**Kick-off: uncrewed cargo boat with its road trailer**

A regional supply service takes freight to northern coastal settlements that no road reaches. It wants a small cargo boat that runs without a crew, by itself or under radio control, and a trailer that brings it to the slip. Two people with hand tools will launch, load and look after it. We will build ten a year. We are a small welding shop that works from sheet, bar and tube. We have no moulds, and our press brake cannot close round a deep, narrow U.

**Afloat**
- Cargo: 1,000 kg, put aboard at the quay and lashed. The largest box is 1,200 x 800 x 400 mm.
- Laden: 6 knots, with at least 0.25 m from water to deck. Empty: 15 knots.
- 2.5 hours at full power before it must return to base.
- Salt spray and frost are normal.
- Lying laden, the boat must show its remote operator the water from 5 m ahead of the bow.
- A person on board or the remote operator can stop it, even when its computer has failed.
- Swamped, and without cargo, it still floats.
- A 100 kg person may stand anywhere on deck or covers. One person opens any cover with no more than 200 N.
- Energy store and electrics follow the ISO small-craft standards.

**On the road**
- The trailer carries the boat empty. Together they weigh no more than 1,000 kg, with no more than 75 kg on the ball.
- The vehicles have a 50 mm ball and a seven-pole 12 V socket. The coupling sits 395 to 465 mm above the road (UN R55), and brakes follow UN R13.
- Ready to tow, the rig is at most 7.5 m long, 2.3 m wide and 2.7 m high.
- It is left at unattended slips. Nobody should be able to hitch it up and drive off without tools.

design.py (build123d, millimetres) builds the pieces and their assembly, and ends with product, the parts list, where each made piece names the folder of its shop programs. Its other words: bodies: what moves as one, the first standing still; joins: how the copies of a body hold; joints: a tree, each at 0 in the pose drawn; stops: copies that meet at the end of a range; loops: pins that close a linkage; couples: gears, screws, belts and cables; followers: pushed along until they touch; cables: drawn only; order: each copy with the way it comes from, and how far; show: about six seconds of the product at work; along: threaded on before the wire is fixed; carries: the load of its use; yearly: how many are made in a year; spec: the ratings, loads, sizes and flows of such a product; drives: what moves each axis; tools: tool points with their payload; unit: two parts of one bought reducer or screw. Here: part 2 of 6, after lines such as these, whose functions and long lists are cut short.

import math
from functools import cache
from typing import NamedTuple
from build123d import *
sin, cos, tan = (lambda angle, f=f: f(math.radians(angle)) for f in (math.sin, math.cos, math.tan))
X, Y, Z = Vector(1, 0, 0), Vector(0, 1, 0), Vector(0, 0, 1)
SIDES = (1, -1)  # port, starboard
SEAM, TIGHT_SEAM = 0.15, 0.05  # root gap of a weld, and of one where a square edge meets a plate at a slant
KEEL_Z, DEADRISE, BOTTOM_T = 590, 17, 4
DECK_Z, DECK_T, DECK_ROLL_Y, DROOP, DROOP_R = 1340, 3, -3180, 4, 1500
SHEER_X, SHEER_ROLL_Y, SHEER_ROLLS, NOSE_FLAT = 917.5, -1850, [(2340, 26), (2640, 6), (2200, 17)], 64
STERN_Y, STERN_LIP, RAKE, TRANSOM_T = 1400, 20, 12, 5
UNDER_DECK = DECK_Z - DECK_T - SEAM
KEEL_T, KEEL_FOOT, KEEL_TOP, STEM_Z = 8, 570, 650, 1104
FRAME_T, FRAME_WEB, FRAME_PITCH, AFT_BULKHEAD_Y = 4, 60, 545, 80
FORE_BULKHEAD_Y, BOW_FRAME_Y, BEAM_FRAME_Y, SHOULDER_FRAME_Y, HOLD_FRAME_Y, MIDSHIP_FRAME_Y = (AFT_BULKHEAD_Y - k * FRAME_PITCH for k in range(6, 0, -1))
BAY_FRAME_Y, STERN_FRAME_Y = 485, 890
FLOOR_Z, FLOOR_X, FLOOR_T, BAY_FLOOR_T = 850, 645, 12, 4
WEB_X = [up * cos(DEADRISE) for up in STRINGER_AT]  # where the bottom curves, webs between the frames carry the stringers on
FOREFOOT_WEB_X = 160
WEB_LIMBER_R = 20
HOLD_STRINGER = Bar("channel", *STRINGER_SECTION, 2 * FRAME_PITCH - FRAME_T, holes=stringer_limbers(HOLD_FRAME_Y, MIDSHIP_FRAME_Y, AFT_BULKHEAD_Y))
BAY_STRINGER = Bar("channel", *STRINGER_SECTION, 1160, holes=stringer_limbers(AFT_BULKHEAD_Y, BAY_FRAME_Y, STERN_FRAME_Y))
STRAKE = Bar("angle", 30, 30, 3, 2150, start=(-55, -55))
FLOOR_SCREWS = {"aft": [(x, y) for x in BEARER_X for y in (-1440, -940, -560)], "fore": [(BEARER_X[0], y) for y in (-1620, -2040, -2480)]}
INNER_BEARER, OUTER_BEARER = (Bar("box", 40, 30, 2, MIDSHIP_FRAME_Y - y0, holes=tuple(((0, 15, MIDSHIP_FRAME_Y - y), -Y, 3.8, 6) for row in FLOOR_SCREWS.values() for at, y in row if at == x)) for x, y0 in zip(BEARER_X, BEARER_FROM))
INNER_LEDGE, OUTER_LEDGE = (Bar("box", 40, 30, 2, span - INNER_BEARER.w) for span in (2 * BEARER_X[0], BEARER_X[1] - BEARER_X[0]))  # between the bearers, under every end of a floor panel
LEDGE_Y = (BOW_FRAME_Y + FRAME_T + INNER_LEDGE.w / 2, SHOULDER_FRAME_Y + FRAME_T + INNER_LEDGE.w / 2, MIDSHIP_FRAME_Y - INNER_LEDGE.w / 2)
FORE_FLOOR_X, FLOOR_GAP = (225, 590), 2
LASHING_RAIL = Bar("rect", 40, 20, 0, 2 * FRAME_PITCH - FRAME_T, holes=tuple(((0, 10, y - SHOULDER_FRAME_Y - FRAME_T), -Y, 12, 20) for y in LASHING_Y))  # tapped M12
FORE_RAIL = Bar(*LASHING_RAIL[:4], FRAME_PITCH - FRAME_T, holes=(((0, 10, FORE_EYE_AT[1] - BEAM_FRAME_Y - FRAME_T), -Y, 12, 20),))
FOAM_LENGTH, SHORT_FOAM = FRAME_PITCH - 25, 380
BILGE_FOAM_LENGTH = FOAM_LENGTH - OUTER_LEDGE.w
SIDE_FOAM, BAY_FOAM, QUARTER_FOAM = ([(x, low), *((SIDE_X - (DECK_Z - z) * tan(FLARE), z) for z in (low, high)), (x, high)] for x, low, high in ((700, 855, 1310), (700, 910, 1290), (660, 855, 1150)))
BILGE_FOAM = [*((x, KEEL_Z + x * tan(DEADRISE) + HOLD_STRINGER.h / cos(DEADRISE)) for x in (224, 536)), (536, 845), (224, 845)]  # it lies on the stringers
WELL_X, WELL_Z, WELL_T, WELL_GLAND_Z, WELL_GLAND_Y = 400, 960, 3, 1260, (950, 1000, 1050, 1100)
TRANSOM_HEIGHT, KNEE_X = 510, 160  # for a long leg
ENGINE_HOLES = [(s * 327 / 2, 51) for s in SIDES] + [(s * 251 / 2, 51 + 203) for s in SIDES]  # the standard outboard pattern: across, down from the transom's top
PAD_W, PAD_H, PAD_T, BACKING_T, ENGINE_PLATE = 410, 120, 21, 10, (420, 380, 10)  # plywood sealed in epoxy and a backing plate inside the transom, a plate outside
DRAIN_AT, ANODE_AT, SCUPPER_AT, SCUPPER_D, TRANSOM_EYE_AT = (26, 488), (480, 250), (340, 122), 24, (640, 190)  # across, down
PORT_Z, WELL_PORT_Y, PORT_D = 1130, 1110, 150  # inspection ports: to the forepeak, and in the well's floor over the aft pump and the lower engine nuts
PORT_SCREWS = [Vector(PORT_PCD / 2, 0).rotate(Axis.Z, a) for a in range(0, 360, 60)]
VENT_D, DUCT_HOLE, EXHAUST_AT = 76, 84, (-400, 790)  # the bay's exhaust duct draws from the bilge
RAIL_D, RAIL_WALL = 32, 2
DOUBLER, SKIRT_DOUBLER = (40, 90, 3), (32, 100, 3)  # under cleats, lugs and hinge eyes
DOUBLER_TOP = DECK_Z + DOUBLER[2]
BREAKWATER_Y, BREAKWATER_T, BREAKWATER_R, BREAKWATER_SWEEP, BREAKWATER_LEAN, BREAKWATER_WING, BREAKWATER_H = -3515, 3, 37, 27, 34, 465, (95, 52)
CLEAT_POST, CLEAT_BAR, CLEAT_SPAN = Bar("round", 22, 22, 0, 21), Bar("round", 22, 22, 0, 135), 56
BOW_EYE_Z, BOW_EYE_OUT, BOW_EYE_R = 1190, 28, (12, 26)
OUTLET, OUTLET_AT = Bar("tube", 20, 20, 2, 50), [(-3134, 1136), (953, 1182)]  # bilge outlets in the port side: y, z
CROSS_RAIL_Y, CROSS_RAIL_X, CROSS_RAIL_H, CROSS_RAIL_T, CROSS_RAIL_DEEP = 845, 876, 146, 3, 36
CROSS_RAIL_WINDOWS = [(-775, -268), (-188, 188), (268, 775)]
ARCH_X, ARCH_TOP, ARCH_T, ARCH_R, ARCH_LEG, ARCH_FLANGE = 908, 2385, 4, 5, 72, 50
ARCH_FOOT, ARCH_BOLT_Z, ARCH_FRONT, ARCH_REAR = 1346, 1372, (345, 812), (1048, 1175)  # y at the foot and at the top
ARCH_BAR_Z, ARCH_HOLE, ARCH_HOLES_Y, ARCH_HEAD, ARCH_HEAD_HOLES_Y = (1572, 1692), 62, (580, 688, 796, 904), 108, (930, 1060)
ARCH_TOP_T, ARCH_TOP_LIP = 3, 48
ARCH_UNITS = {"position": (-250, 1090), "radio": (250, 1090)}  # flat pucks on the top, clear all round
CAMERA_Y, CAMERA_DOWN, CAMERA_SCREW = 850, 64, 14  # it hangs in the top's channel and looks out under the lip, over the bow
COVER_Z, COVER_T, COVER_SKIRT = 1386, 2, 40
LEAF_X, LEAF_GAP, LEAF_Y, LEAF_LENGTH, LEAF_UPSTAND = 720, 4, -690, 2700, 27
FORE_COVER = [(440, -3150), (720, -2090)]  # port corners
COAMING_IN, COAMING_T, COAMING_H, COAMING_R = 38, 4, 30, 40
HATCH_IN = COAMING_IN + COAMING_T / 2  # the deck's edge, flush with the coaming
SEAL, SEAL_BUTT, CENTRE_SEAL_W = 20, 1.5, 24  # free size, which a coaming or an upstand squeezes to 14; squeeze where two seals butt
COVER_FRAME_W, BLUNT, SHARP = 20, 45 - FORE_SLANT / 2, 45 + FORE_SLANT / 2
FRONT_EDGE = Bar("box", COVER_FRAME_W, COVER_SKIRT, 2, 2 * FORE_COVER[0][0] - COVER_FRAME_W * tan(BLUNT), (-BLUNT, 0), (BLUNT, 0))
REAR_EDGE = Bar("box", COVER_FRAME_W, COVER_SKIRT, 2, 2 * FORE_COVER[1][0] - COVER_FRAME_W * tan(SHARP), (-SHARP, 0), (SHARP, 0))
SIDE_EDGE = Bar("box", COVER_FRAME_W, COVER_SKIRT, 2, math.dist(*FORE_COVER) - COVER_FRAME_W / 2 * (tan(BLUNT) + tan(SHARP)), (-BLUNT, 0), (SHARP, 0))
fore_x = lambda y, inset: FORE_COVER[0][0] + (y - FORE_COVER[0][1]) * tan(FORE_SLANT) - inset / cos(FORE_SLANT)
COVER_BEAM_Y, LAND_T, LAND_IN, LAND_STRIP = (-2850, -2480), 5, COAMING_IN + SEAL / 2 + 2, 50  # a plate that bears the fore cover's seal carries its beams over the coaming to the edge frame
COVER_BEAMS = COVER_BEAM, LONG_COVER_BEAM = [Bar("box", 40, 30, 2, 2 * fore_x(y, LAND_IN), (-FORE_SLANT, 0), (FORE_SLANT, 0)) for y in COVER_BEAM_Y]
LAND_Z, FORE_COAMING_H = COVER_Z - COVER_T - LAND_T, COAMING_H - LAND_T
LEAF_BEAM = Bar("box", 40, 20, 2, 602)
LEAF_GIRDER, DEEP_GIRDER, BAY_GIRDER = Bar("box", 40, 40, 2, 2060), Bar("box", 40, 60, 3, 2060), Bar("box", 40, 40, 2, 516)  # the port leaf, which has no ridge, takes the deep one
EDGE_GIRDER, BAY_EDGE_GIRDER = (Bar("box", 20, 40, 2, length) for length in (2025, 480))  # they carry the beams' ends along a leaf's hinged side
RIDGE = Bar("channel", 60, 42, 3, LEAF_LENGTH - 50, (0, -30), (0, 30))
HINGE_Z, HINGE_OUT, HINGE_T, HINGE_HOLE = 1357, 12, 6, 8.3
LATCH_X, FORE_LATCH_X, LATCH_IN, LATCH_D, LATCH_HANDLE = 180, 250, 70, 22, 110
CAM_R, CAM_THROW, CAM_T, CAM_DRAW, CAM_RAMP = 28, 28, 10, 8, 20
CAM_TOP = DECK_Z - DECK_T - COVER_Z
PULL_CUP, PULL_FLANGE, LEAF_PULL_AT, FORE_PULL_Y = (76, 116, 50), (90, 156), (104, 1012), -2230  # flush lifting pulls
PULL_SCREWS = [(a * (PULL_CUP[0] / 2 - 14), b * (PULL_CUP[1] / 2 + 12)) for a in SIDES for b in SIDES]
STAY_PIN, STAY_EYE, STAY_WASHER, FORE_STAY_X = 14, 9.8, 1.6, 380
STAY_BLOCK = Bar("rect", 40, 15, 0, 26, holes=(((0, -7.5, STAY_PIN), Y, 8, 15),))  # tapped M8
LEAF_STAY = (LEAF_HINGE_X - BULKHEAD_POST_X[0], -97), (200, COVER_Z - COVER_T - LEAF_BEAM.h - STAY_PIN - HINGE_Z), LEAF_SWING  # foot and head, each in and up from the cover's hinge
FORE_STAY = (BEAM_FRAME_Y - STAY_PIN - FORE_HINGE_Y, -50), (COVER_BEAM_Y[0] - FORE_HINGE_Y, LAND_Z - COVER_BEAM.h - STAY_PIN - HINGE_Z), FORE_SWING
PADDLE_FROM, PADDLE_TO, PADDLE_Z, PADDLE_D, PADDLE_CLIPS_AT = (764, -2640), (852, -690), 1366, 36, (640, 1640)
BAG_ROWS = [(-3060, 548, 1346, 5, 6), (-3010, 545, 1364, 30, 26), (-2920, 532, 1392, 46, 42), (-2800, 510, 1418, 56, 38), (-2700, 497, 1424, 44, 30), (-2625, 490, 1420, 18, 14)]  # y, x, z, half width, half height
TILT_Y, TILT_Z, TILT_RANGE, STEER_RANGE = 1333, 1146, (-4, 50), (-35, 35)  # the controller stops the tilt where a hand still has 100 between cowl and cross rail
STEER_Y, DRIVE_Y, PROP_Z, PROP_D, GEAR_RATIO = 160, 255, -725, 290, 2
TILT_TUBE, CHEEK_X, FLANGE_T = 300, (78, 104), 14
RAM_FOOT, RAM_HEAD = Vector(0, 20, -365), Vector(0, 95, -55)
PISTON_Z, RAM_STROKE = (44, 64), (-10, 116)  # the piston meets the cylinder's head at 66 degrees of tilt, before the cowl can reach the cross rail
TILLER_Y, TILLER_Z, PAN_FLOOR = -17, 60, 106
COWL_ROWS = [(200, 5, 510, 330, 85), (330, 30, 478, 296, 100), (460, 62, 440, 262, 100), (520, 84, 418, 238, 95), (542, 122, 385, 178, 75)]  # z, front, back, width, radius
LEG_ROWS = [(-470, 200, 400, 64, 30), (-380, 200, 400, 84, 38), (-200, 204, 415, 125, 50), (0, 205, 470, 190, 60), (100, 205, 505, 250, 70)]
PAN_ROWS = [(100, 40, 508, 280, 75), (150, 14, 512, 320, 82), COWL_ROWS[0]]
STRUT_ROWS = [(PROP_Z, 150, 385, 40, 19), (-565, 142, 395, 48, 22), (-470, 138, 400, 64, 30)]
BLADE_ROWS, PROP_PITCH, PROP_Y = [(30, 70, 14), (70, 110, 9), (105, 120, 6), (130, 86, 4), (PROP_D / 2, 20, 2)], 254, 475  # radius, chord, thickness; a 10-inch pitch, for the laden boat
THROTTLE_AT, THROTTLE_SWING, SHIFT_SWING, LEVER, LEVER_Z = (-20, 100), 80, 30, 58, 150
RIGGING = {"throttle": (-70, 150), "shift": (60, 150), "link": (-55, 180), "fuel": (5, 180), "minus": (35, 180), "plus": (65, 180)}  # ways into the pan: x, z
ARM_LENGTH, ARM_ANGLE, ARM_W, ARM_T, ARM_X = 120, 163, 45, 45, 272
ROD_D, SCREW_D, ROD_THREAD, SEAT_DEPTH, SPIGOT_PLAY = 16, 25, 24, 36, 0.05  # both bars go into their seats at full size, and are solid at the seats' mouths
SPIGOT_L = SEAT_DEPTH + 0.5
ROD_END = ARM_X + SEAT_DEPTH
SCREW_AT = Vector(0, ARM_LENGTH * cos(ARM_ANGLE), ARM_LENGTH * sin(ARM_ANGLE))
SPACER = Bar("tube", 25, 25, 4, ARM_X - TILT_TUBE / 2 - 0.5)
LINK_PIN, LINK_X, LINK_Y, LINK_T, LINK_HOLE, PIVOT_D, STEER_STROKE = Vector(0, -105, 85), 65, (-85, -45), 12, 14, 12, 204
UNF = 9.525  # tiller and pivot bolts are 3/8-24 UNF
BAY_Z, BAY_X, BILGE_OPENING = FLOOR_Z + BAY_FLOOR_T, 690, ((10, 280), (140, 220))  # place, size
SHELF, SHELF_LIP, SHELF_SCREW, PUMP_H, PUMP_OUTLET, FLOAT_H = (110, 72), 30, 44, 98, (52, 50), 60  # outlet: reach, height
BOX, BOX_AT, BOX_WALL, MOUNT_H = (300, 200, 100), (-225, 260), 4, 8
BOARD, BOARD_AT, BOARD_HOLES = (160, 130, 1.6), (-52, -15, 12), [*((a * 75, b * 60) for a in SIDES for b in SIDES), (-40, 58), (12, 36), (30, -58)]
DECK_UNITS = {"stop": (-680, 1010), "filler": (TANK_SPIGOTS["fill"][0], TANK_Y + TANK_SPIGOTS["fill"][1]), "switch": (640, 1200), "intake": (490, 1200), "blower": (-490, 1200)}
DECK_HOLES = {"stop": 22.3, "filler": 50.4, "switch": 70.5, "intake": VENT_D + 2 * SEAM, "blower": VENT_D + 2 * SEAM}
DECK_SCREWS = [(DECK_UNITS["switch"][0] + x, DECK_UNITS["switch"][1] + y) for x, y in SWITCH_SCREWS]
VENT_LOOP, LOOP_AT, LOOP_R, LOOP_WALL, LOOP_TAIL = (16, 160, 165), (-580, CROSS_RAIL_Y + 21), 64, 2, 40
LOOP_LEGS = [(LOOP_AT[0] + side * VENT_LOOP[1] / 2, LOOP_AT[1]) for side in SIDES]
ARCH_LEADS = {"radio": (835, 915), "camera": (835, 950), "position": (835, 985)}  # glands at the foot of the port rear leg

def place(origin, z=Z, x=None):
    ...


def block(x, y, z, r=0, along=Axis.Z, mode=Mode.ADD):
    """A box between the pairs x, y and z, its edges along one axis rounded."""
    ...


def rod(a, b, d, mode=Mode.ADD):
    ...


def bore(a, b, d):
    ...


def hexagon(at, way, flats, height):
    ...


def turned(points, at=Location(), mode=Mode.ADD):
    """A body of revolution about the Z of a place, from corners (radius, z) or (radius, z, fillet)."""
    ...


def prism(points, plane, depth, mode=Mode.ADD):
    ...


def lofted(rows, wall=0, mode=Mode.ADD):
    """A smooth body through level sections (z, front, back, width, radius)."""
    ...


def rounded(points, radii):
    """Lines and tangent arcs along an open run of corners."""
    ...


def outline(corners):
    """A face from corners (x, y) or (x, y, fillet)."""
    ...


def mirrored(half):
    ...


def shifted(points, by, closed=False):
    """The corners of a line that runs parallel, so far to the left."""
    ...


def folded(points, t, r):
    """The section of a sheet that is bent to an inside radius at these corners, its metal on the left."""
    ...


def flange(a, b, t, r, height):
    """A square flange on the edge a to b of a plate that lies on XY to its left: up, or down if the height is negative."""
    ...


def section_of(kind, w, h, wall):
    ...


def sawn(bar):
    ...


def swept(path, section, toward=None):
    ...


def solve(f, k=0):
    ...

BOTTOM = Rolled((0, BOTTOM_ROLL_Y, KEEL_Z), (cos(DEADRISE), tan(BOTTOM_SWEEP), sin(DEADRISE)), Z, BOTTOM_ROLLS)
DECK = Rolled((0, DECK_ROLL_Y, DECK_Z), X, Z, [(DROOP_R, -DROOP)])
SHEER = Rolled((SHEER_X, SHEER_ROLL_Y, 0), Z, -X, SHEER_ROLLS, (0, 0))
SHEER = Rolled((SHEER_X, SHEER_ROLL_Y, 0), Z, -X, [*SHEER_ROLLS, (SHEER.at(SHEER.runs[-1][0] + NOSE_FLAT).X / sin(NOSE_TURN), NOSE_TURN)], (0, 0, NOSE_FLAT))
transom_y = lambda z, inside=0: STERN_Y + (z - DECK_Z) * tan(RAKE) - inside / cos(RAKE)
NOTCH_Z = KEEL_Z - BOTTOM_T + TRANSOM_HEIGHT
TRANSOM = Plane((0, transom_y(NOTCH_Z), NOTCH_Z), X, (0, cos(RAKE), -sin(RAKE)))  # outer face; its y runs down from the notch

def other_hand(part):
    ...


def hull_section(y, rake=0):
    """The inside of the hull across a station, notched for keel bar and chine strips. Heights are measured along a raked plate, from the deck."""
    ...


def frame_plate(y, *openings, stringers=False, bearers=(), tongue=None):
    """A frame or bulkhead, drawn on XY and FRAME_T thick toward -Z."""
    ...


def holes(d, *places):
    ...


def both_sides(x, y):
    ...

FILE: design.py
def make_stern_frame():
    """Also the front wall of the motor well; the openings lead into the quarters and under the well."""
    quarters = [outline([(s * 440, 866, 20), (s * 760, 866, 20), (s * 820, 1285, 30), (s * 440, 1285, 30)]) for s in SIDES]
    limbers = holes(36, *both_sides(40, KEEL_Z + 40 * tan(DEADRISE)))
    return frame_plate(STERN_FRAME_Y, *quarters, *limbers, *holes(DUCT_HOLE, EXHAUST_AT), outline(mirrored([(KNEE_X - 20, 685, 20), (KNEE_X - 20, 830, 20)])), stringers=True)


def make_transom():
    notch = DECK_Z + (NOTCH_Z - DECK_Z) / cos(RAKE)
    spots = lambda *places: [(x, notch - down) for x, down in places]
    with BuildPart() as transom:
        with BuildSketch():
            add(hull_section(STERN_Y, RAKE))
            add(outline(mirrored([(WELL_X - 15, notch, 40), (WELL_X - 15, DECK_Z + 10)])), mode=Mode.SUBTRACT)
            for d, places in ((13, ENGINE_HOLES), (20.2, [DRAIN_AT]), (9, both_sides(*ANODE_AT)), (SCUPPER_D, both_sides(*SCUPPER_AT))):
                with Locations(*spots(*places)):
                    Circle(d / 2, mode=Mode.SUBTRACT)
        extrude(amount=TRANSOM_T)
    return transom.part


@cache
def make_transom_knee():
    foot, head = KEEL_Z + (KNEE_X + TRANSOM_T / 2) * tan(DEADRISE) + SEAM, WELL_Z - WELL_T - SEAM
    front = STERN_FRAME_Y + FRAME_T + SEAM
    with BuildPart() as knee:
        with BuildSketch(Plane.YZ):
            add(outline([(front, foot), (transom_y(foot, TRANSOM_T + SEAM), foot), (transom_y(head, TRANSOM_T + SEAM), head), (1190, head), (1080, foot + 45, 120), (front, foot + 45)]))
            with Locations((transom_y(foot, TRANSOM_T + SEAM), foot)):
                Circle(WEB_LIMBER_R, mode=Mode.SUBTRACT)
        extrude(amount=TRANSOM_T / 2, both=True)
    return knee.part


def engine_mount(width, height, t):
    with BuildPart() as mount:
        with BuildSketch():
            RectangleRounded(width, height, 10)
            with Locations(*[(x, down - height / 2) for x, down in ENGINE_HOLES if down < height]):
                Circle(6.5, mode=Mode.SUBTRACT)
        extrude(amount=t)
    return mount.part


def make_engine_pad():
    return engine_mount(PAD_W, PAD_H, PAD_T)


def make_backing_plate():
    return engine_mount(PAD_W, PAD_H, BACKING_T)


def make_engine_plate():
    return engine_mount(*ENGINE_PLATE)


@cache
def bottom_web(x, frame):
    """Stands on the bottom from a frame to the next one aft. A limber hole at its low corner lets water down to the keel."""
    start, length = frame + FRAME_T, FRAME_PITCH - FRAME_T - SEAM
    foot = [BOTTOM.meet(TIGHT_SEAM, Vector(x + FRAME_T / 2, start + length * k / 12, KEEL_Z), Z) for k in range(13)]
    foot = [Vector(p.Y, p.Z) for p in foot]
    with BuildPart() as web:
        with BuildSketch(Plane.YZ):
            add(Face(Wire([Edge.make_spline(foot), *rounded([foot[-1], foot[-1] + Y * FRAME_WEB, foot[0] + Y * FRAME_WEB, foot[0]], [0, 0])])))
            with Locations(foot[-1]):
                Circle(WEB_LIMBER_R, mode=Mode.SUBTRACT)
        extrude(amount=FRAME_T / 2, both=True)
    return web.part


def make_inner_web():
    return bottom_web(WEB_X[0], SHOULDER_FRAME_Y)


def make_outer_web():
    return bottom_web(WEB_X[1], SHOULDER_FRAME_Y)


def make_fore_web():
    return bottom_web(WEB_X[0], BEAM_FRAME_Y)


def make_fore_outer_web():
    return bottom_web(WEB_X[1], BEAM_FRAME_Y)


def make_bow_web():
    return bottom_web(WEB_X[0], BOW_FRAME_Y)


def make_bow_outer_web():
    return bottom_web(WEB_X[1], BOW_FRAME_Y)


def make_forefoot_web():
    return bottom_web(FOREFOOT_WEB_X, FORE_BULKHEAD_Y)


def make_lashing_rail():
    return sawn(LASHING_RAIL)


def make_fore_rail():
    return sawn(FORE_RAIL)


def make_motor_well():
    front, low, outer = STERN_FRAME_Y + FRAME_T + SEAM, WELL_Z - WELL_T, WELL_X + WELL_T
    aft = lambda z: transom_y(z, TRANSOM_T + SEAM)
    with BuildPart() as well:
        with BuildSketch(Plane.XZ.offset(-front)):
            add(folded([(-outer, UNDER_DECK), (-outer, low), (outer, low), (outer, UNDER_DECK)], WELL_T, 4))
        extrude(amount=-600)
        prism([(front, low), (aft(low), low), (aft(low), low + 8), (aft(low + 12), low + 12), (aft(DECK_Z), DECK_Z), (front, DECK_Z)], Plane.YZ.offset(-outer), 2 * outer, Mode.INTERSECT)
        for y in WELL_GLAND_Y:
            bore((-outer, y, WELL_GLAND_Z), (outer, y, WELL_GLAND_Z), 20.2)
        bore((0, WELL_PORT_Y, low), (0, WELL_PORT_Y, WELL_Z), PORT_D)
        for at in PORT_SCREWS:
            bore(at + (0, WELL_PORT_Y, low), at + (0, WELL_PORT_Y, WELL_Z), 3.8)
    return well.part


def on_leg(leg, z, inset=0):
    """A point (y, z) so far inside the outer edge of the arch's front or rear leg."""
    lean = math.atan2(leg[1] - leg[0], ARCH_TOP - ARCH_FOOT)
    return leg[0] + (z - ARCH_FOOT) * math.tan(lean) + inset / math.cos(lean) * (1 if leg is ARCH_FRONT else -1), z


def off_neck(leg, up, inset):
    """A point (y, z) so far up a leg and square in from its outer edge, from where the top's gusset ends."""
    neck = Vector(on_leg(leg, ARCH_TOP - ARCH_HEAD))
    way = (Vector(on_leg(leg, ARCH_TOP)) - neck).normalized()
    at = neck + way * up + way.cross(Z) * inset * (1 if leg is ARCH_FRONT else -1)
    return at.X, at.Y


ARCH_LEGS = (ARCH_FRONT, ARCH_REAR)
ARCH_BOLTS_YZ = [on_leg(leg, ARCH_BOLT_Z, (ARCH_LEG + ARCH_T + ARCH_R) / 2) for leg in ARCH_LEGS]


FORE_HATCH = [Vector(*c) for c in mirrored(FORE_COVER)]
MAIN_HATCH = [Vector(*c) for c in mirrored([(LEAF_X, LEAF_Y - LEAF_LENGTH / 2), (LEAF_X, LEAF_Y + LEAF_LENGTH / 2)])]
on_paddle = lambda along, z=PADDLE_Z: place((*PADDLE_FROM, z), Z, Vector(*PADDLE_TO) - PADDLE_FROM) * Pos(along, 0, 0)
PADDLE_CLIPS = [on_paddle(along, DECK_Z) for along in PADDLE_CLIPS_AT]


def make_deck():
    stern, well = STERN_Y + STERN_LIP, STERN_FRAME_Y + FRAME_T
    arcs = SHEER.profile(0)[1:-1]
    half = arcs + rounded([arcs[0] @ 0, (SHEER_X, stern), (WELL_X - 2, stern), (WELL_X - 2, well), (0, well)], [8, 8, 8])
    with BuildPart() as deck:
        with BuildSketch():
            add(Face(Wire(half + [edge.mirror(Plane.YZ) for edge in half])))
            for hatch in (FORE_HATCH, MAIN_HATCH):
                add(outline([(p.X, p.Y, COAMING_R - COAMING_T / 2) for p in shifted(hatch, HATCH_IN, True)]), mode=Mode.SUBTRACT)
            for unit, at in DECK_UNITS.items():
                with Locations(at):
                    Circle(DECK_HOLES[unit] / 2, mode=Mode.SUBTRACT)
            with Locations(*ARCH_LEADS.values()):
                Circle(8.1, mode=Mode.SUBTRACT)
            with Locations(*LOOP_LEGS):
                Circle(VENT_LOOP[0] / 2 + SEAM, mode=Mode.SUBTRACT)
            with Locations(*[(at.position.X, at.position.Y) for at in PADDLE_CLIPS], *DECK_SCREWS):
                Circle(1.9, mode=Mode.SUBTRACT)
        extrude(amount=2 * DECK_Z)
        add(DECK.sheet(0, -DECK_T), mode=Mode.INTERSECT)
    return deck.part


def gunwale_path(side):
    """The tube follows the deck's edge, and dips with the foredeck in pairs of tangent arcs."""
    def knot(s):
        a, b, c = (DECK.meet(-DECK_T / 2, SHEER.at(s + step, 0, -RAIL_D / 2 - SEAM), Z) for step in (0, -0.01, 0.01))
        return Vector(side * a.X, a.Y, a.Z), Vector(side * (c - b).X, (c - b).Y, (c - b).Z).normalized()

    _, first, second, bow, flat, _, end = (run[0] for run in SHEER.runs)
    knots = [knot(s) for s in (first, second, bow, bow + 245, flat)]
    path = [Edge.make_line(knot(SHEER_ROLL_Y - STERN_Y - STERN_LIP)[0], knots[0][0])]
    for k, ((a, u), (b, v)) in enumerate(zip(knots, knots[1:])):
        if k > 1:
            reach = solve(lambda d: (b - v * d - a - u * d).length - 2 * d, 10)
            path.append(Edge.make_tangent_arc(path[-1] @ 1, path[-1] % 1, (a + b + (u - v) * reach) / 2))
        path.append(Edge.make_tangent_arc(path[-1] @ 1, path[-1] % 1, b))
    path.append(Edge.make_line(path[-1] @ 1, path[-1] @ 1 + path[-1] % 1 * NOSE_FLAT))
    return [*path, Edge.make_tangent_arc(path[-1] @ 1, path[-1] % 1, knot(end - 0.1)[0])]


@cache
def make_port_gunwale():
    with BuildPart() as tube:
        swept(gunwale_path(1), section_of("tube", RAIL_D, RAIL_D, RAIL_WALL))
    return tube.part


def make_starboard_gunwale():
    return other_hand(make_port_gunwale())


@cache
def make_gunwale_cap():
    with BuildPart() as cap:
        with BuildSketch():
            Circle(RAIL_D / 2)
        extrude(amount=DECK_T)
    return cap.part


def make_hold_stringer():
    return sawn(HOLD_STRINGER)


def make_bay_stringer():
    return sawn(BAY_STRINGER)


def make_strake():
    return sawn(STRAKE)


def make_inner_bearer():
    return sawn(INNER_BEARER)


def make_outer_bearer():
    return sawn(OUTER_BEARER)


def make_inner_ledge():
    return sawn(INNER_LEDGE)


def make_outer_ledge():
    return sawn(OUTER_LEDGE)


def make_cleat_post():
    return sawn(CLEAT_POST)


def make_cleat_bar():
    return sawn(CLEAT_BAR)


def make_bilge_outlet():
    return sawn(OUTLET)


def make_breakwater():
    """One sheet with a round nose. Z is the line of the nose, which leans forward; each wing's foot lies on the foredeck."""
    foot = Vector(cos(BREAKWATER_SWEEP), sin(BREAKWATER_SWEEP) * cos(BREAKWATER_LEAN), -sin(BREAKWATER_SWEEP) * sin(BREAKWATER_LEAN))
    way = Vector(foot.X, foot.Y).normalized()
    start = (BREAKWATER_R + BREAKWATER_T) * way.Y / way.X
    corner = lambda along, up: (along * foot.dot(way) - up * foot.Z, along * foot.Z + up * foot.dot(way))
    with BuildPart() as sheet:
        with BuildSketch():
            add(folded([(-way.X * (start + 1), way.Y * (start + 1)), (0, 0), way * (start + 1)], BREAKWATER_T, BREAKWATER_R))
        extrude(amount=BREAKWATER_H[0])
        wing = [(start + 1, 0), corner(50, 0), corner(BREAKWATER_WING, 0), (*corner(BREAKWATER_WING - 28, BREAKWATER_H[1]), 20), (start + 1, BREAKWATER_H[0])]
        for side in SIDES:
            prism(wing, Plane((0, 0, 0), (side * way.X, way.Y), Vector(side * way.X, way.Y).cross(Z)), -side * BREAKWATER_T)
    return sheet.part


@cache
def make_bow_eye():
    with BuildPart() as eye:
        with BuildSketch(Plane.YZ):
            add(outline(mirrored([(30, 0), (BOW_EYE_R[1], BOW_EYE_OUT + BOW_EYE_R[1], 23)])))
            with Locations((0, BOW_EYE_OUT)):
                Circle(BOW_EYE_R[0], mode=Mode.SUBTRACT)
        extrude(amount=KEEL_T / 2, both=True)
    return eye.part


def make_cross_rail():
    """Drawn on XY; its flanges go aft, toward -Z."""
    t, r = CROSS_RAIL_T, 4
    x, top = CROSS_RAIL_X - t - r, CROSS_RAIL_H - t - r
    with BuildPart() as rail:
        with BuildSketch():
            add(outline(mirrored([(x, 0), (x, top)])))
            for a, b in CROSS_RAIL_WINDOWS:
                add(outline([(a, -1), (b, -1), (b, 86, 22), (a, 86, 22)]), mode=Mode.SUBTRACT)
        extrude(amount=t)
        for a, b in (((x, 0), (x, top)), ((x, top), (-x, top)), ((-x, top), (-x, 0))):
            flange(a, b, t, r, -CROSS_RAIL_DEEP)
    return rail.part


def make_splash_board():
    """Closes the rail's windows."""
    with BuildPart() as board:
        with BuildSketch():
            add(outline(mirrored([(CROSS_RAIL_WINDOWS[-1][1] + 25, 0), (CROSS_RAIL_WINDOWS[-1][1] + 25, CROSS_RAIL_H - 30, 8)])))
        extrude(amount=-COVER_T)
    return board.part


@cache
def make_starboard_arch_side():
    """Both legs and the two pierced bars are one plate, drawn on XY. Along each leg a flange is folded inboard, from the foot to the top's gusset."""
    fold, neck = ARCH_T + ARCH_R, ARCH_TOP - ARCH_HEAD
    feet = [on_leg(leg, ARCH_FOOT, fold) for leg in ARCH_LEGS]
    heads = [off_neck(leg, -SEAM, fold) for leg in ARCH_LEGS]
    reliefs = [[off_neck(leg, *at) for at in ((-SEAM, fold + 3), (ARCH_T, fold + 3), (ARCH_T, 0))] for leg in ARCH_LEGS]
    edges = [[foot, head, *relief, (*on_leg(leg, ARCH_TOP), 7)] for leg, foot, head, relief in zip(ARCH_LEGS, feet, heads, reliefs)]
    window = lambda z0, z1, r: outline([(*on_leg(ARCH_FRONT, z0, ARCH_LEG), r), (*on_leg(ARCH_REAR, z0, ARCH_LEG), r), (*on_leg(ARCH_REAR, z1, ARCH_LEG), 14), (*on_leg(ARCH_FRONT, z1, ARCH_LEG), 14)])
    with BuildPart() as side:
        with BuildSketch():
            add(outline(edges[1] + edges[0][::-1]))
            add(window(ARCH_FOOT - 1, ARCH_BAR_Z[0], 0), mode=Mode.SUBTRACT)
            add(window(ARCH_BAR_Z[1], neck, 14), mode=Mode.SUBTRACT)
            with Locations(*[(y, sum(ARCH_BAR_Z) / 2) for y in ARCH_HOLES_Y], *[(y, ARCH_TOP - ARCH_HEAD / 2) for y in ARCH_HEAD_HOLES_Y]):
                Circle(ARCH_HOLE / 2, mode=Mode.SUBTRACT)
            with Locations(*ARCH_BOLTS_YZ):
                Circle(5.5, mode=Mode.SUBTRACT)
        extrude(amount=ARCH_T)
        flange(heads[0], on_leg(ARCH_FRONT, ARCH_FOOT + 1, fold), ARCH_T, ARCH_R, ARCH_FLANGE)
        flange(on_leg(ARCH_REAR, ARCH_FOOT + 1, fold), heads[1], ARCH_T, ARCH_R, ARCH_FLANGE)
    return side.part


def make_port_arch_side():
    return other_hand(make_starboard_arch_side())

def make_arch_top():
    """A channel whose lips deepen into gussets at the ends."""
    x, neck = ARCH_X - ARCH_T, ARCH_TOP - ARCH_HEAD
    with BuildPart() as top:
        with BuildSketch(Plane.YZ):
            add(folded([on_leg(ARCH_REAR, neck), on_leg(ARCH_REAR, ARCH_TOP), on_leg(ARCH_FRONT, ARCH_TOP), on_leg(ARCH_FRONT, neck)], ARCH_TOP_T, 4))
        extrude(amount=x, both=True)
        for at, d in (*((at, 20.2) for at in ARCH_UNITS.values()), *((at, 4.5) for at in both_sides(CAMERA_SCREW, CAMERA_Y))):
            bore((*at, ARCH_TOP - ARCH_TOP_T), (*at, ARCH_TOP), d)
        for leg in ARCH_LEGS:
            head, down = Vector(0, *on_leg(leg, ARCH_TOP)), Vector(0, leg[0] - leg[1], ARCH_FOOT - ARCH_TOP)
            lip = Plane(head, X, X.cross(down)).offset(-10)
            prism(mirrored([(x - 160, ARCH_TOP_LIP, 30), (x - 55, ARCH_HEAD - 4, 10), (x - 50, 2 * ARCH_HEAD)]), lip, 20, Mode.SUBTRACT)
    return top.part


def doubler(w, length, t):
    with BuildPart() as plate:
        with BuildSketch():
            RectangleRounded(w, length, 5)
        extrude(amount=t)
    return plate.part


@cache
def make_deck_doubler():
    return doubler(*DOUBLER)


@cache
def make_skirt_doubler():
    return doubler(*SKIRT_DOUBLER)


@cache
def make_arch_lug():
    with BuildPart() as lug:
        with BuildSketch():
            add(outline(mirrored([(28, DOUBLER_TOP - ARCH_BOLT_Z), (17, 17, 14)])))
            Circle(5.5, mode=Mode.SUBTRACT)
        extrude(amount=HINGE_T)
    return lug.part


def floor_panel(widths, ends, screws):
    """It spans the hold from side to side, and each end lies on a ledge."""
    with BuildPart() as panel:
        with BuildSketch():
            add(outline(mirrored([(x, y + end * FLOOR_GAP / 2, 8) for x, y, end in zip(widths, ends, SIDES)])))
            with Locations(*(at for screw in screws for at in both_sides(*screw))):
                Circle(2.75, mode=Mode.SUBTRACT)
        extrude(amount=FLOOR_T)
    return panel.part


def make_aft_floor():
    return floor_panel((FLOOR_X, FLOOR_X), (LEDGE_Y[1], MIDSHIP_FRAME_Y - FLOOR_GAP), FLOOR_SCREWS["aft"])


def make_fore_floor():
    return floor_panel(FORE_FLOOR_X, (BOW_FRAME_Y + FRAME_T, LEDGE_Y[1]), FLOOR_SCREWS["fore"])


def foam_block(corners, length=FOAM_LENGTH):
    with BuildPart() as foam:
        with BuildSketch():
            Polygon(*corners, align=None)
        extrude(amount=length)
    return foam.part


@cache
def make_side_foam():
    return foam_block(SIDE_FOAM)


@cache
def make_bilge_foam():
    return foam_block(BILGE_FOAM, BILGE_FOAM_LENGTH)


@cache
def make_bay_foam():
    return foam_block(BAY_FOAM, SHORT_FOAM)


@cache
def make_quarter_foam():
    return foam_block(QUARTER_FOAM, SHORT_FOAM)


@cache
def make_pump_shelf():
    """Its outer edge is bent up to lie on the bottom plate."""
    edge = SHELF[1] / 2
    with BuildPart() as shelf:
        with BuildSketch(Plane.YZ):
            add(folded([(-edge, 0), (edge, 0), (edge + SHELF_LIP * cos(DEADRISE), SHELF_LIP * sin(DEADRISE))], FRAME_T, 2 * FRAME_T))
        extrude(amount=SHELF[0] / 2, both=True)
        with BuildSketch():
            with Locations(*both_sides(SHELF_SCREW, 0)):
                Circle(2.05)
        extrude(amount=FRAME_T, mode=Mode.SUBTRACT)
    return shelf.part


@cache
def make_switch_shelf():
    with BuildPart() as shelf:
        with BuildSketch():
            RectangleRounded(*SHELF, 8)
            with Locations(*both_sides(SHELF_SCREW, 0)):
                Circle(2.05, mode=Mode.SUBTRACT)
        extrude(amount=FRAME_T)
    return shelf.part


# ================================================================ Covers
def coaming_line(hatch, inset=0):
    """Anticlockwise along the middle of a coaming: the port half of the main hatch, or all round the fore hatch."""
    corners = shifted(hatch, COAMING_IN + inset, True)
    first = Vector(SEAM / 2, corners[0].Y)
    return [first, *corners[:2], Vector(SEAM / 2, corners[1].Y)] if hatch is MAIN_HATCH else [first, *corners, first - X * SEAM]


def coaming(hatch, height):
    with BuildPart() as bar:
        extrude(folded(coaming_line(hatch, -COAMING_T / 2), COAMING_T, COAMING_R - COAMING_T / 2), height, Z)
    return bar.part


def seal_end(y):
    """A moulded block that fills the bend of a leaf's upstand, and half the slot between the leaves up to the upstand's edge, where the centre seal presses on it."""
    bend, high, plane = 4 * COVER_T, LEAF_UPSTAND, Plane.XZ.offset(-y - SEAL / 2)
    block((-SEAL_BUTT, LEAF_GAP + 5), (y - SEAL / 2, y + SEAL / 2), (0, high))
    prism([(LEAF_GAP, 0, bend), (LEAF_X, 0), (LEAF_X, high), (LEAF_GAP, high)], plane, SEAL, Mode.SUBTRACT)


def hatch_seal(hatch):
    """A soft hollow seal under a cover, drawn free. The two halves of the main hatch butt with a squeeze."""
    with BuildPart() as seal:
        for inset, mode in ((-SEAL / 2, Mode.ADD), (SEAL / 2, Mode.SUBTRACT)):
            prism([(p.X, p.Y, COAMING_R - inset) for p in shifted(hatch, COAMING_IN + inset, True)], Plane.XY, -SEAL, mode)
        if hatch is MAIN_HATCH:
            split(bisect_by=Plane.YZ.offset(-SEAL_BUTT))
            for end in SIDES:
                seal_end(LEAF_Y + end * (LEAF_LENGTH / 2 - COAMING_IN))
    return seal.part


@cache
def make_main_coaming():
    return coaming(MAIN_HATCH, COAMING_H)


def make_fore_coaming():
    return coaming(FORE_HATCH, FORE_COAMING_H)


@cache
def make_main_seal():
    return hatch_seal(MAIN_HATCH)


def make_fore_seal():
    return hatch_seal(FORE_HATCH)


@cache
def make_cross_seal():
    with BuildPart() as seal:
        block((-SEAL_BUTT, LEAF_X - COAMING_IN - SEAL / 2), (-SEAL / 2, SEAL / 2), (-SEAL, 0))
        seal_end(0)
    return seal.part


def make_centre_seal():
    """It lies squeezed between the ridge and the starboard leaf's upstand, and comes straight down on the port leaf's."""
    with BuildPart() as seal:
        Box(CENTRE_SEAL_W, LEAF_LENGTH - 2 * COAMING_IN + SEAL, SEAL, align=(Align.CENTER, Align.CENTER, Align.MAX))
    return seal.part


def pull_cutout(at):
    """The holes that a lifting pull needs."""
    x, y = (size / 2 + 0.25 for size in PULL_CUP[:2])
    return [at * face for face in (outline(mirrored([(x, -y, 10), (x, y, 10)])), *holes(3.8, *PULL_SCREWS))]


LEAF_PULLS, FORE_PULL = [Pos(LEAF_PULL_AT[0], end * LEAF_PULL_AT[1]) for end in SIDES], Pos(0, FORE_PULL_Y) * Rot(0, 0, 90)


@cache
def make_hatch_leaf():
    """Skirts go down on three sides; the fourth stands up under the ridge. Its top is at Z = COVER_T."""
    t, r, relief = COVER_T, 3 * COVER_T, 1
    a, b, y = LEAF_GAP + t + r, LEAF_X - t - r, LEAF_LENGTH / 2 - t - r
    with BuildPart() as leaf:
        with BuildSketch():
            Polygon((a, -y), (b, -y), (b, y), (a, y), align=None)
            with Locations(*[(LATCH_X, s * (LEAF_LENGTH / 2 - LATCH_IN)) for s in SIDES]):
                Circle(LATCH_D / 2 + 0.15, mode=Mode.SUBTRACT)
            for at in LEAF_PULLS:
                add(pull_cutout(at), mode=Mode.SUBTRACT)
        extrude(amount=t)
        for edge in (((a + relief, -y), (b - relief, -y)), ((b, relief - y), (b, y - relief)), ((b - relief, y), (a + relief, y))):
            flange(*edge, t, r, -COVER_SKIRT)
        flange((a, y - relief), (a, relief - y), t, r, LEAF_UPSTAND)
    return leaf.part


def make_leaf_girder():
    return sawn(LEAF_GIRDER)


def make_deep_girder():
    return sawn(DEEP_GIRDER)


def make_bay_girder():
    return sawn(BAY_GIRDER)


def make_edge_girder():
    return sawn(EDGE_GIRDER)


def make_bay_edge_girder():
    return sawn(BAY_EDGE_GIRDER)


def make_leaf_beam():
    return sawn(LEAF_BEAM)


def make_hatch_ridge():
    return sawn(RIDGE)


def make_cover_front_edge():
    return sawn(FRONT_EDGE)


def make_cover_rear_edge():
    return sawn(REAR_EDGE)


def make_cover_side_edge():
    return sawn(SIDE_EDGE)


def make_cover_beam():
    return sawn(COVER_BEAM)


def make_long_cover_beam():
    return sawn(LONG_COVER_BEAM)


def make_seal_land():
    """It fills the edge frame, with a strip right across over each beam."""
    ends = [FORE_COVER[0][1] + LAND_IN, *(y - side * LAND_STRIP / 2 for y in COVER_BEAM_Y for side in SIDES), FORE_COVER[1][1] - LAND_IN]
    with BuildPart() as land:
        with BuildSketch():
            add(outline([(p.X, p.Y, 6) for p in shifted(FORE_HATCH, COVER_FRAME_W + SEAM, True)]))
            for window in zip(ends[::2], ends[1::2]):
                add(outline(mirrored([(fore_x(y, LAND_IN), y, COAMING_R + COAMING_IN - LAND_IN) for y in window])), mode=Mode.SUBTRACT)
        extrude(amount=LAND_T)
    return land.part


def make_fore_cover_sheet():
    with BuildPart() as sheet:
        with BuildSketch():
            add(outline([(p.X, p.Y, 4) for p in shifted(FORE_HATCH, 5, True)]))
            with Locations(*both_sides(FORE_LATCH_X, FORE_COVER[1][1] - LATCH_IN)):
                Circle(LATCH_D / 2 + 0.15, mode=Mode.SUBTRACT)
            add(pull_cutout(FORE_PULL), mode=Mode.SUBTRACT)
        extrude(amount=COVER_T)
    return sheet.part


@cache
def make_hinge_lug():
    with BuildPart() as lug:
        with BuildSketch():
            add(outline([(-10, DOUBLER_TOP - HINGE_Z), (16, DOUBLER_TOP - HINGE_Z), (10, 10, 9), (-10, 10, 9)]))
            Circle(HINGE_HOLE / 2, mode=Mode.SUBTRACT)
        extrude(amount=HINGE_T / 2, both=True)
    return lug.part


@cache
def make_hinge_eye():
    with BuildPart() as eye:
        with BuildSketch():
            add(outline([(-HINGE_OUT, -9), (10, -10, 9), (10, 10, 9), (-HINGE_OUT, 23)]))
            Circle(HINGE_HOLE / 2, mode=Mode.SUBTRACT)
        extrude(amount=HINGE_T / 2, both=True)
    return eye.part


@cache
def make_latch_body():
    with BuildPart() as body:
        turned([(5.1, -26), (LATCH_D / 2, -26), (LATCH_D / 2, 0), (26, 0), (24, 2), (5.1, 2)])
        for x, y in ((-6, -16), (16, 6)):  # stops
            rod((x, y, 2), (x, y, 6), 4)
    return body.part


@cache
def make_latch_handle():
    with BuildPart() as handle:
        turned([(0, CAM_TOP - CAM_T), (4, CAM_TOP - CAM_T), (4, CAM_TOP), (5, CAM_TOP), (5, 2.05), (9, 2.05), (9, 10, 1), (0, 10)])
        block((-4, 4), (-LATCH_HANDLE, 0), (2.05, 10), 3)
    return handle.part


@cache
def make_latch_cam():
    """An eccentric with a conical top. It turns under the deck's edge, draws the cover down by as much as 8, and ends on its flat at dead centre."""
    with BuildPart() as cam:
        turned([(0, -CAM_T), (CAM_R, -CAM_T), (CAM_R, -CAM_DRAW), (CAM_R - CAM_DRAW / tan(CAM_RAMP), 0), (0, 0)], Pos(0, CAM_THROW, CAM_TOP))
        rod((0, 0, CAM_TOP - CAM_T), (0, 0, CAM_TOP), 20)
        bore((0, 0, CAM_TOP - CAM_T), (0, 0, CAM_TOP), 8)
    return cam.part


@cache
def make_lifting_pull():
    """A closed cup with a bar across its mouth, and 40 of room under the bar."""
    x, y, deep = PULL_CUP[0] / 2, PULL_CUP[1] / 2, PULL_CUP[2]
    with BuildPart() as pull:
        block(*((-size / 2, size / 2) for size in PULL_FLANGE), (0, 2), 10)
        block((-x, x), (-y, y), (-deep, 0), 10)
        block((2 - x, x - 2), (2 - y, y - 2), (2 - deep, 2), 8, mode=Mode.SUBTRACT)
        block((-6, 6), (1 - y, y - 1), (-8, 1.5), 4, Axis.Y)
        for at in PULL_SCREWS:
            bore((*at, 0), (*at, 2), 5.2)
    return pull.part


def stay_lengths(foot, head, swing):
    """Between its eyes, with the cover shut and open."""
    return [(Vector(head).rotate(Axis.Z, angle) - foot).length for angle in (0, swing)]


def stay_eye(z, to):
    rod((-STAY_EYE / 2, 0, z), (STAY_EYE / 2, 0, z), 22)
    block((-STAY_EYE / 2, STAY_EYE / 2), (-7, 7), (z, to))
    bore((-STAY_EYE / 2, 0, z), (STAY_EYE / 2, 0, z), 10.1)


@cache
def stay_tube(stay):
    """Its lock lies in the sleeve at the mouth, which is pulled back to let the cover down."""
    shut, out = stay_lengths(*stay)
    mouth, stop = shut - 45, 56 + out - shut
    with BuildPart() as tube:
        turned([(0, 26), (10, 26), (10, mouth - 30), (13, mouth - 30, 1), (13, mouth, 1), (6.05, mouth), (6.05, stop), (8.05, stop), (8.05, 34), (0, 34)])
        stay_eye(0, 26)
    return tube.part


@cache
def stay_rod(stay):
    shut = stay_lengths(*stay)[0]
    with BuildPart() as plunger:
        turned([(0, 36), (8, 36), (8, 56), (6, 56), (6, shut - 26), (0, shut - 26)])
        stay_eye(shut, shut - 26)
    return plunger.part


def make_leaf_stay_tube():
    return stay_tube(LEAF_STAY)


def make_leaf_stay_rod():
    return stay_rod(LEAF_STAY)


def make_fore_stay_tube():
    return stay_tube(FORE_STAY)


def make_fore_stay_rod():
    return stay_rod(FORE_STAY)


def make_stay_block():
    return sawn(STAY_BLOCK)


def make_paddle_shaft():
    with BuildPart() as shaft:
        rod((360, 0, 0), (math.dist(PADDLE_FROM, PADDLE_TO) - 130, 0, 0), PADDLE_D)
    return shaft.part


def make_paddle_blade():
    with BuildPart() as blade:
        rows = [(0, 44, 2), (30, 58, 3), (130, 62, 5), (230, 48, 9), (300, 21, 19)]
        add(Solid.make_loft([Wire([Edge.make_ellipse(w, h, Plane.YZ.offset(x))]) for x, w, h in rows]))
        rod((290, 0, 0), (400, 0, 0), PADDLE_D + 7)
        bore((360, 0, 0), (400, 0, 0), PADDLE_D)
    return blade.part


def make_paddle_collar():
    with BuildPart() as collar:
        turned([(PADDLE_D / 2, 0), (23, 0, 2), (23, 50, 2), (PADDLE_D / 2, 50)], place((1270, 0, 0), X))
    return collar.part


def make_paddle_grip():
    with BuildPart() as grip:
        turned([(PADDLE_D / 2, 0), (20, 0), (20, 160, 12), (0, 160), (0, 30), (PADDLE_D / 2, 30)], place((math.dist(PADDLE_FROM, PADDLE_TO) - 160, 0, 0), X))
    return grip.part


@cache
def make_paddle_clip():
    axis = PADDLE_Z - DECK_Z
    with BuildPart() as clip:
        block((-10, 10), (-14, 14), (0, axis))
        rod((-10, 0, axis), (10, 0, axis), PADDLE_D + 6)
        bore((-10, 0, axis), (10, 0, axis), PADDLE_D)
        block((-10, 10), (-17.3, 17.3), (axis, 60), mode=Mode.SUBTRACT)
        bore((0, 0, 0), (0, 0, 3), 5.2)
        bore((0, 0, 3), (0, 0, 12), 10)
    return clip.part


BAG_RING = place((BAG_ROWS[-1][1], BAG_ROWS[-1][0] - 14, BAG_ROWS[-1][2] + 18), Y)


def make_bag_ring():
    with BuildPart() as ring:
        with Locations(BAG_RING):
            Torus(22, 3)
    return ring.part


def make_bag_buckle():
    """It hangs from the bag's mouth."""
    y, x, z, w, h = BAG_ROWS[-1]
    with BuildPart() as buckle:
        block((x - 12, x + 12), (y, y + 7), (COVER_Z + 1, z), 4, Axis.Y)
        block((x - 7, x + 7), (y, y + 7), (COVER_Z + 6, COVER_Z + 10), mode=Mode.SUBTRACT)
    return buckle.part


def make_rescue_bag():
    """A soft bag of floating line; it lies over the edge of the fore cover."""
    with BuildPart() as bag:
        add(Solid.make_loft([Wire([Edge.make_ellipse(w, h, Plane((x, y, z), X, Y))]) for y, x, z, w, h in BAG_ROWS]))
        swept(rounded([(x + 0.84 * w, y, z + 0.52 * h) for y, x, z, w, h in BAG_ROWS[1:5]], [60, 60]), section_of("round", 8, 0, 0))  # draw cord
        prism([(p.X, p.Y) for p in shifted(FORE_HATCH, -0.5, True)], Plane.XY, COVER_Z, Mode.SUBTRACT)
        block((0, 900), (-3200, -2500), (0, DECK_Z), mode=Mode.SUBTRACT)
        with Locations(BAG_RING):
            Torus(22, 3.1, mode=Mode.SUBTRACT)
    return bag.part


# ================================================================ Outboard: a bought unit, drawn from its tilt axis
ENGINE = Pos(0, TILT_Y, TILT_Z)
MOUNT = ENGINE.inverse() * TRANSOM.location * Pos(0, 0, ENGINE_PLATE[2])
RAM = place(RAM_FOOT, RAM_HEAD - RAM_FOOT, X)
PROP_AXIS = place((0, 0, PROP_Z), Y)


def cross_pin(at, half, d, mode=Mode.ADD):
    rod(at - X * half, at + X * half, d, mode)


def make_stern_bracket():
    on_mount = lambda out, down: (MOUNT * Pos(0, down, out)).position
    cheek = [(-72, 0, 0), (0, 0, 0), (0, 345, 8), (95, 345, 30), (112, 200, 60), (72, 10, 60), (5, -80, 35), (-72, -80, 34)]
    with BuildPart() as bracket:
        for side in SIDES:
            prism([(on_mount(out, down).Y, on_mount(out, down).Z, r) for out, down, r in cheek], Plane.YZ.offset(side * CHEEK_X[0]), side * (CHEEK_X[1] - CHEEK_X[0]))
            prism([(side * x, down, r) for x, down, r in ((90, 15, 0), (190, 15, 20), (190, 110, 40), (148, 310, 20), (90, 310, 0))], Plane(MOUNT), FLANGE_T)
        cross_pin(RAM_FOOT, CHEEK_X[1] + 4, 20)
        cross_pin(Vector(), TILT_TUBE, 25.1, Mode.SUBTRACT)
        for down in range(190, 280, 22):  # trim holes
            cross_pin(on_mount(84 - (down - 190) / 9, down), TILT_TUBE, 11, Mode.SUBTRACT)
        for across, down in ENGINE_HOLES:
            bore((MOUNT * Pos(across, down, 0)).position, (MOUNT * Pos(across, down, FLANGE_T)).position, 13)
    return bracket.part


def make_tilt_cylinder():
    """With its pump motor to port and its reservoir to starboard."""
    floor, head = (z + stroke for z, stroke in zip(PISTON_Z, RAM_STROKE))
    with BuildPart() as cylinder:
        turned([(0, 10), (26, 10), (26, 235, 4), (0, 235)])
        block((-76, 76), (-22, 22), (22, 70), 10)
        cross_pin(Vector(), CHEEK_X[0] - 0.2, 40)
        for x, top in ((52, 190), (-52, 150)):
            turned([(0, 70), (21, 70), (21, top, 8), (0, top)], Pos(x, 0, 0))
        cross_pin(Vector(), CHEEK_X[0], 20.1, Mode.SUBTRACT)
        turned([(0, floor), (20.05, floor), (20.05, head), (9.05, head), (9.05, 235), (0, 235)], mode=Mode.SUBTRACT)
    return cylinder.part


def make_tilt_rod():
    eye, (low, high) = Z * (RAM_HEAD - RAM_FOOT).length, PISTON_Z
    with BuildPart() as ram:
        turned([(0, low), (20, low), (20, high), (9, high), (9, eye.Z - 12), (0, eye.Z - 12)])
        cross_pin(eye, 15, 36)
        cross_pin(eye, 15, 16.1, Mode.SUBTRACT)
    return ram.part


def make_swivel_case():
    """Its tilt tube has the usual 16 mm bore for a steering rod."""
    with BuildPart() as case:
        cross_pin(Vector(), CHEEK_X[0] - 0.2, 52)
        cross_pin(Vector(), TILT_TUBE / 2, 25)
        prism(mirrored([(70, 0), (70, 50, 60), (28, STEER_Y)]), Plane.XY.offset(-24), 48)
        turned([(0, -400), (34, -400), (34, -350), (30, -345), (30, -70), (34, -65), (34, 26), (0, 26)], Pos(0, STEER_Y, 0))
        for side in SIDES:
            prism([(60, -20), (76, -74, 16), (STEER_Y - 10, -150), (STEER_Y - 10, -20)], Plane.YZ.offset(side * 15.2), side * 12)
        cross_pin(RAM_HEAD, 30, 16)
        cross_pin(Vector(), TILT_TUBE, ROD_D + 0.1, Mode.SUBTRACT)
        bore((0, STEER_Y, -400), (0, STEER_Y, 26), 35.1)
    return case.part


def make_engine_leg():
    """Drive shaft housing, with the steering shaft between its two mounts and the tiller."""
    top, foot = LEG_ROWS[-1][0], LEG_ROWS[0][0]
    with BuildPart() as leg:
        lofted(LEG_ROWS)
        rod((0, STEER_Y, foot), (0, STEER_Y, top), 35)
        block((-26, 26), (STEER_Y - 22, 240), (foot, -400.2), 20)
        block((-34, 34), (STEER_Y - 32, 240), (26, top), 28)
        prism(mirrored([(15, TILLER_Y - 15, 13), (30, STEER_Y)]), Plane.XY.offset(TILLER_Z - 14), 14)
        block((-18, 18), (290, 380), (foot, top), 16, mode=Mode.SUBTRACT)  # exhaust passage
        for y, d in ((STEER_Y, 10.1), (DRIVE_Y, 24)):
            bore((0, y, foot), (0, y, top), d)
        bore((0, TILLER_Y, 0), (0, TILLER_Y, top), UNF)
    return leg.part


def make_gearcase():
    with BuildPart() as case:
        lofted(STRUT_ROWS)
        turned([(0, 125), (36, 165, 90), (47, 240, 300), (47, 420), (0, 420)], PROP_AXIS)
        prism(mirrored([(34, 190, 25), (78, 400, 200), (72, 570, 50)]), Plane.XY.offset(-571), 7)  # anti-ventilation plate
        prism([(200, PROP_Z - 30), (330, -900, 30), (405, -900, 8), (385, PROP_Z - 30)], Plane.YZ.offset(-4), 8)  # skeg
        turned([(0, 200), (11.05, 200), (11.05, DRIVE_Y - 30), (38, DRIVE_Y - 30), (38, DRIVE_Y + 30), (11.05, DRIVE_Y + 30), (11.05, 420), (0, 420)], PROP_AXIS, Mode.SUBTRACT)
        for y, d in ((STEER_Y, 10.1), (DRIVE_Y, 20.1)):
            bore((0, y, PROP_Z), (0, y, STRUT_ROWS[-1][0]), d)
        for z in range(-660, -610, 12):  # cooling water inlets
            block((-40, 40), (290, 345), (z, z + 5), 2, Axis.X, Mode.SUBTRACT)
    return case.part


def make_engine_pan():
    with BuildPart() as pan:
        lofted(PAN_ROWS)
        lofted([(PAN_FLOOR, *PAN_ROWS[0][1:]), *PAN_ROWS[1:]], 6, Mode.SUBTRACT)
        rod((*THROTTLE_AT, PAN_FLOOR), (*THROTTLE_AT, LEVER_Z - 3), 20)
        bore((*THROTTLE_AT, PAN_FLOOR), (*THROTTLE_AT, LEVER_Z), 8.1)
        for y, d in ((STEER_Y, 10.1), (DRIVE_Y, 24)):
            bore((0, y, 0), (0, y, PAN_FLOOR), d)
        for x, z in RIGGING.values():
            bore((x, -10, z), (x, 40, z), 16)
    return pan.part


def make_powerhead():
    """Three cylinders behind an upright crankshaft; starter to port, intake to starboard, control unit in front."""
    with BuildPart() as head:
        block((-70, 70), (205, 390), (PAN_FLOOR, 430), 30)
        block((-52, 52), (390, 425), (170, 410), 18, Axis.Y)
        rod((82, 225, 250), (82, 225, 400), 66)
        block((-80, 80), (150, 210), (215, 330), 8)
        for z in (230, 300, 370):
            swept(rounded([(-55, 355, z), (-102, 355, z), (-102, 220, z)], [30]), section_of("round", 34, 0, 0))
        block((-122, -78), (160, 225), (205, 395), 15)
        bore((0, DRIVE_Y, PAN_FLOOR), (0, DRIVE_Y, 430), 20.1)
    return head.part


def make_cowl():
    with BuildPart() as cowl:
        lofted(COWL_ROWS)
        lofted([*COWL_ROWS[:-1], (COWL_ROWS[-1][0] - 4, *COWL_ROWS[-1][1:])], 6, Mode.SUBTRACT)
        block((-55, 55), (400, 540), (470, 492), 10, Axis.Y, Mode.SUBTRACT)  # air intake
        z, front, back, width, r = COWL_ROWS[-2]
        with BuildSketch(Plane.XY.offset(z)):  # the seam under its cap
            with Locations((0, (front + back) / 2)):
                Rectangle(2 * width, 2 * (back - front))
                RectangleRounded(width - 2, back - front - 2, r - 1, mode=Mode.SUBTRACT)
        extrude(amount=-3, mode=Mode.SUBTRACT)
    return cowl.part


def make_drive_shaft():
    """From the pinion up to the flywheel."""
    with BuildPart() as shaft:
        turned([(0, PROP_Z + 20), (9.7, PROP_Z + 20), (15.7, PROP_Z + 32), (10, PROP_Z + 34), (10, 430.2), (30, 430.2), (30, 440), (100, 440), (100, 470, 8), (0, 470)], Pos(0, DRIVE_Y, 0))
    return shaft.part


def make_propeller_shaft():
    """With the forward and reverse bevel gears, and the dog clutch between them."""
    gear = [(14, 10), (20, 10), (32, 16), (32, 22), (18, 29.8), (11, 29.8)]
    with BuildPart() as shaft:
        turned([(0, 202), (11, 202), *((r, DRIVE_Y - a) for r, a in reversed(gear)), *((r, DRIVE_Y + a) for r, a in gear), (11, 535), (15, 535), (15, 548, 3), (0, 548)], PROP_AXIS)
    return shaft.part


def make_propeller():
    sections = [Wire([Edge.make_ellipse(chord / 2, t / 2, Plane((r, 0, PROP_Y + r / 8), Vector(0, 2 * math.pi * r, -PROP_PITCH), X))]) for r, chord, t in BLADE_ROWS]
    with BuildPart() as propeller:
        turned([(11, 421), (44, 421), (42, 520), (45, 545), (39, 545), (39, 535), (11, 535)])
        with PolarLocations(0, 3):
            add(Solid.make_loft(sections))
    return propeller.part


def control_lever(down, d):
    with BuildPart() as lever:
        rod((0, 0, down), (0, 0, LEVER_Z), d)
        block((-9, LEVER + 4), (-9, 9), (LEVER_Z - 3, LEVER_Z + 3), 8)
    return lever.part


def make_throttle_lever():
    return control_lever(PAN_FLOOR + 2, 8)


def make_shift_rod():
    return control_lever(PROP_Z + 2, 10)


# ================================================================ Steering gear
def steering_bar(d):
    """Each end bottoms in the seat of a support arm, and is tapped M10."""
    with BuildPart() as bar:
        spigot, foot, root = (d - SPIGOT_PLAY) / 2, ROD_END - ROD_THREAD, ROD_END - SPIGOT_L
        end = [(0, foot - 5 - 4.25 / tan(59)), (4.25, foot - 5), (4.25, foot), (5, foot), (5, ROD_END), (spigot - 0.5, ROD_END), (spigot, ROD_END - 0.5), (spigot, root), (d / 2, root)]
        turned([*end, *((r, -z) for r, z in reversed(end))])
    return bar.part


def make_support_rod():
    return steering_bar(ROD_D)


def make_steering_screw():
    return steering_bar(SCREW_D)


def make_steering_spacer():
    return sawn(SPACER)


@cache
def make_support_arm():
    with BuildPart() as arm:
        with BuildSketch():
            with Locations((ARM_LENGTH / 2, 0)):
                SlotCenterToCenter(ARM_LENGTH, ARM_W)
        extrude(amount=ARM_T)
        for x, d in ((0, ROD_D), (ARM_LENGTH, SCREW_D)):
            turned([(0, 0), (d / 2 + 0.5, 0), (d / 2, 0.5), (d / 2, SEAT_DEPTH), (5.25, SEAT_DEPTH), (5.25, ARM_T), (0, ARM_T)], Pos(x, 0, 0), Mode.SUBTRACT)
    return arm.part

def make_steering_housing():
    """The nut of the roller screw runs in the barrel; motor, brake and encoder lie in the box ahead of it."""
    lug = LINK_X - LINK_T - 0.2
    with BuildPart() as housing:
        turned([(0, -165), (22, -165), (30, -150), (30, 150), (22, 165), (0, 165)], place(SCREW_AT, X))
        block((-140, 140), (-190, -122), (18, 74), 14, Axis.X)
        for side in SIDES:
            prism([(SCREW_AT.Y - 14, SCREW_AT.Z), (SCREW_AT.Y + 20, SCREW_AT.Z), (LINK_PIN.Y + 12, LINK_PIN.Z + 12, 11), (LINK_PIN.Y - 12, LINK_PIN.Z + 12, 11)], Plane.YZ.offset(side * lug), -side * 16)
        cross_pin(SCREW_AT, 165, SCREW_D + 0.1, Mode.SUBTRACT)
        cross_pin(LINK_PIN, lug, UNF, Mode.SUBTRACT)
    return housing.part


def make_link_plate():
    """Lies on the tiller; its two ears are hinged to the housing."""
    with BuildPart() as plate:
        with BuildSketch():
            add(outline(mirrored([*((LINK_X - LINK_T, y) for y in LINK_Y), (14, TILLER_Y + 18, 16)])))
            with Locations((0, TILLER_Y)):
                Circle(LINK_HOLE / 2, mode=Mode.SUBTRACT)
        extrude(amount=LINK_T)
    return plate.part


@cache
def make_link_ear():
    (front, back), y, z = LINK_Y, LINK_PIN.Y, LINK_PIN.Z
    with BuildPart() as ear:
        with BuildSketch():
            add(outline([(front, TILLER_Z), (back, TILLER_Z), (back, TILLER_Z + LINK_T), (front, z + 12, 20), (y - 12, z + 12, 11), (y - 12, z - 12, 11), (front - 8, z - 12, 5)]))
            with Locations((y, z)):
                Circle(LINK_HOLE / 2, mode=Mode.SUBTRACT)
        extrude(amount=LINK_T)
    return ear.part


@cache
def make_pivot_bush():
    with BuildPart() as bush:
        turned([(PIVOT_D / 2, 0), (LINK_HOLE / 2 - 0.3, 0), (LINK_HOLE / 2 + 0.02, 0.5), (LINK_HOLE / 2 + 0.02, LINK_T), (PIVOT_D / 2, LINK_T)])
    return bush.part


@cache
def make_pivot_bolt():
    with BuildPart() as bolt:
        hexagon((0, 0, LINK_T + 0.4), Z, 17, 6)
        turned([(0, -13), (UNF / 2, -13), (UNF / 2, 0), (PIVOT_D / 2 - 0.04, 0), (PIVOT_D / 2 - 0.04, LINK_T + 0.4), (0, LINK_T + 0.4)])
    return bolt.part


# ================================================================ Machinery bay
on_floor = lambda x, y, up=0: Pos(x, y, BAY_Z + up)
BOX_PLACE = on_floor(*BOX_AT, MOUNT_H)
BOARD_PLACE = BOX_PLACE * Pos(*BOARD_AT)
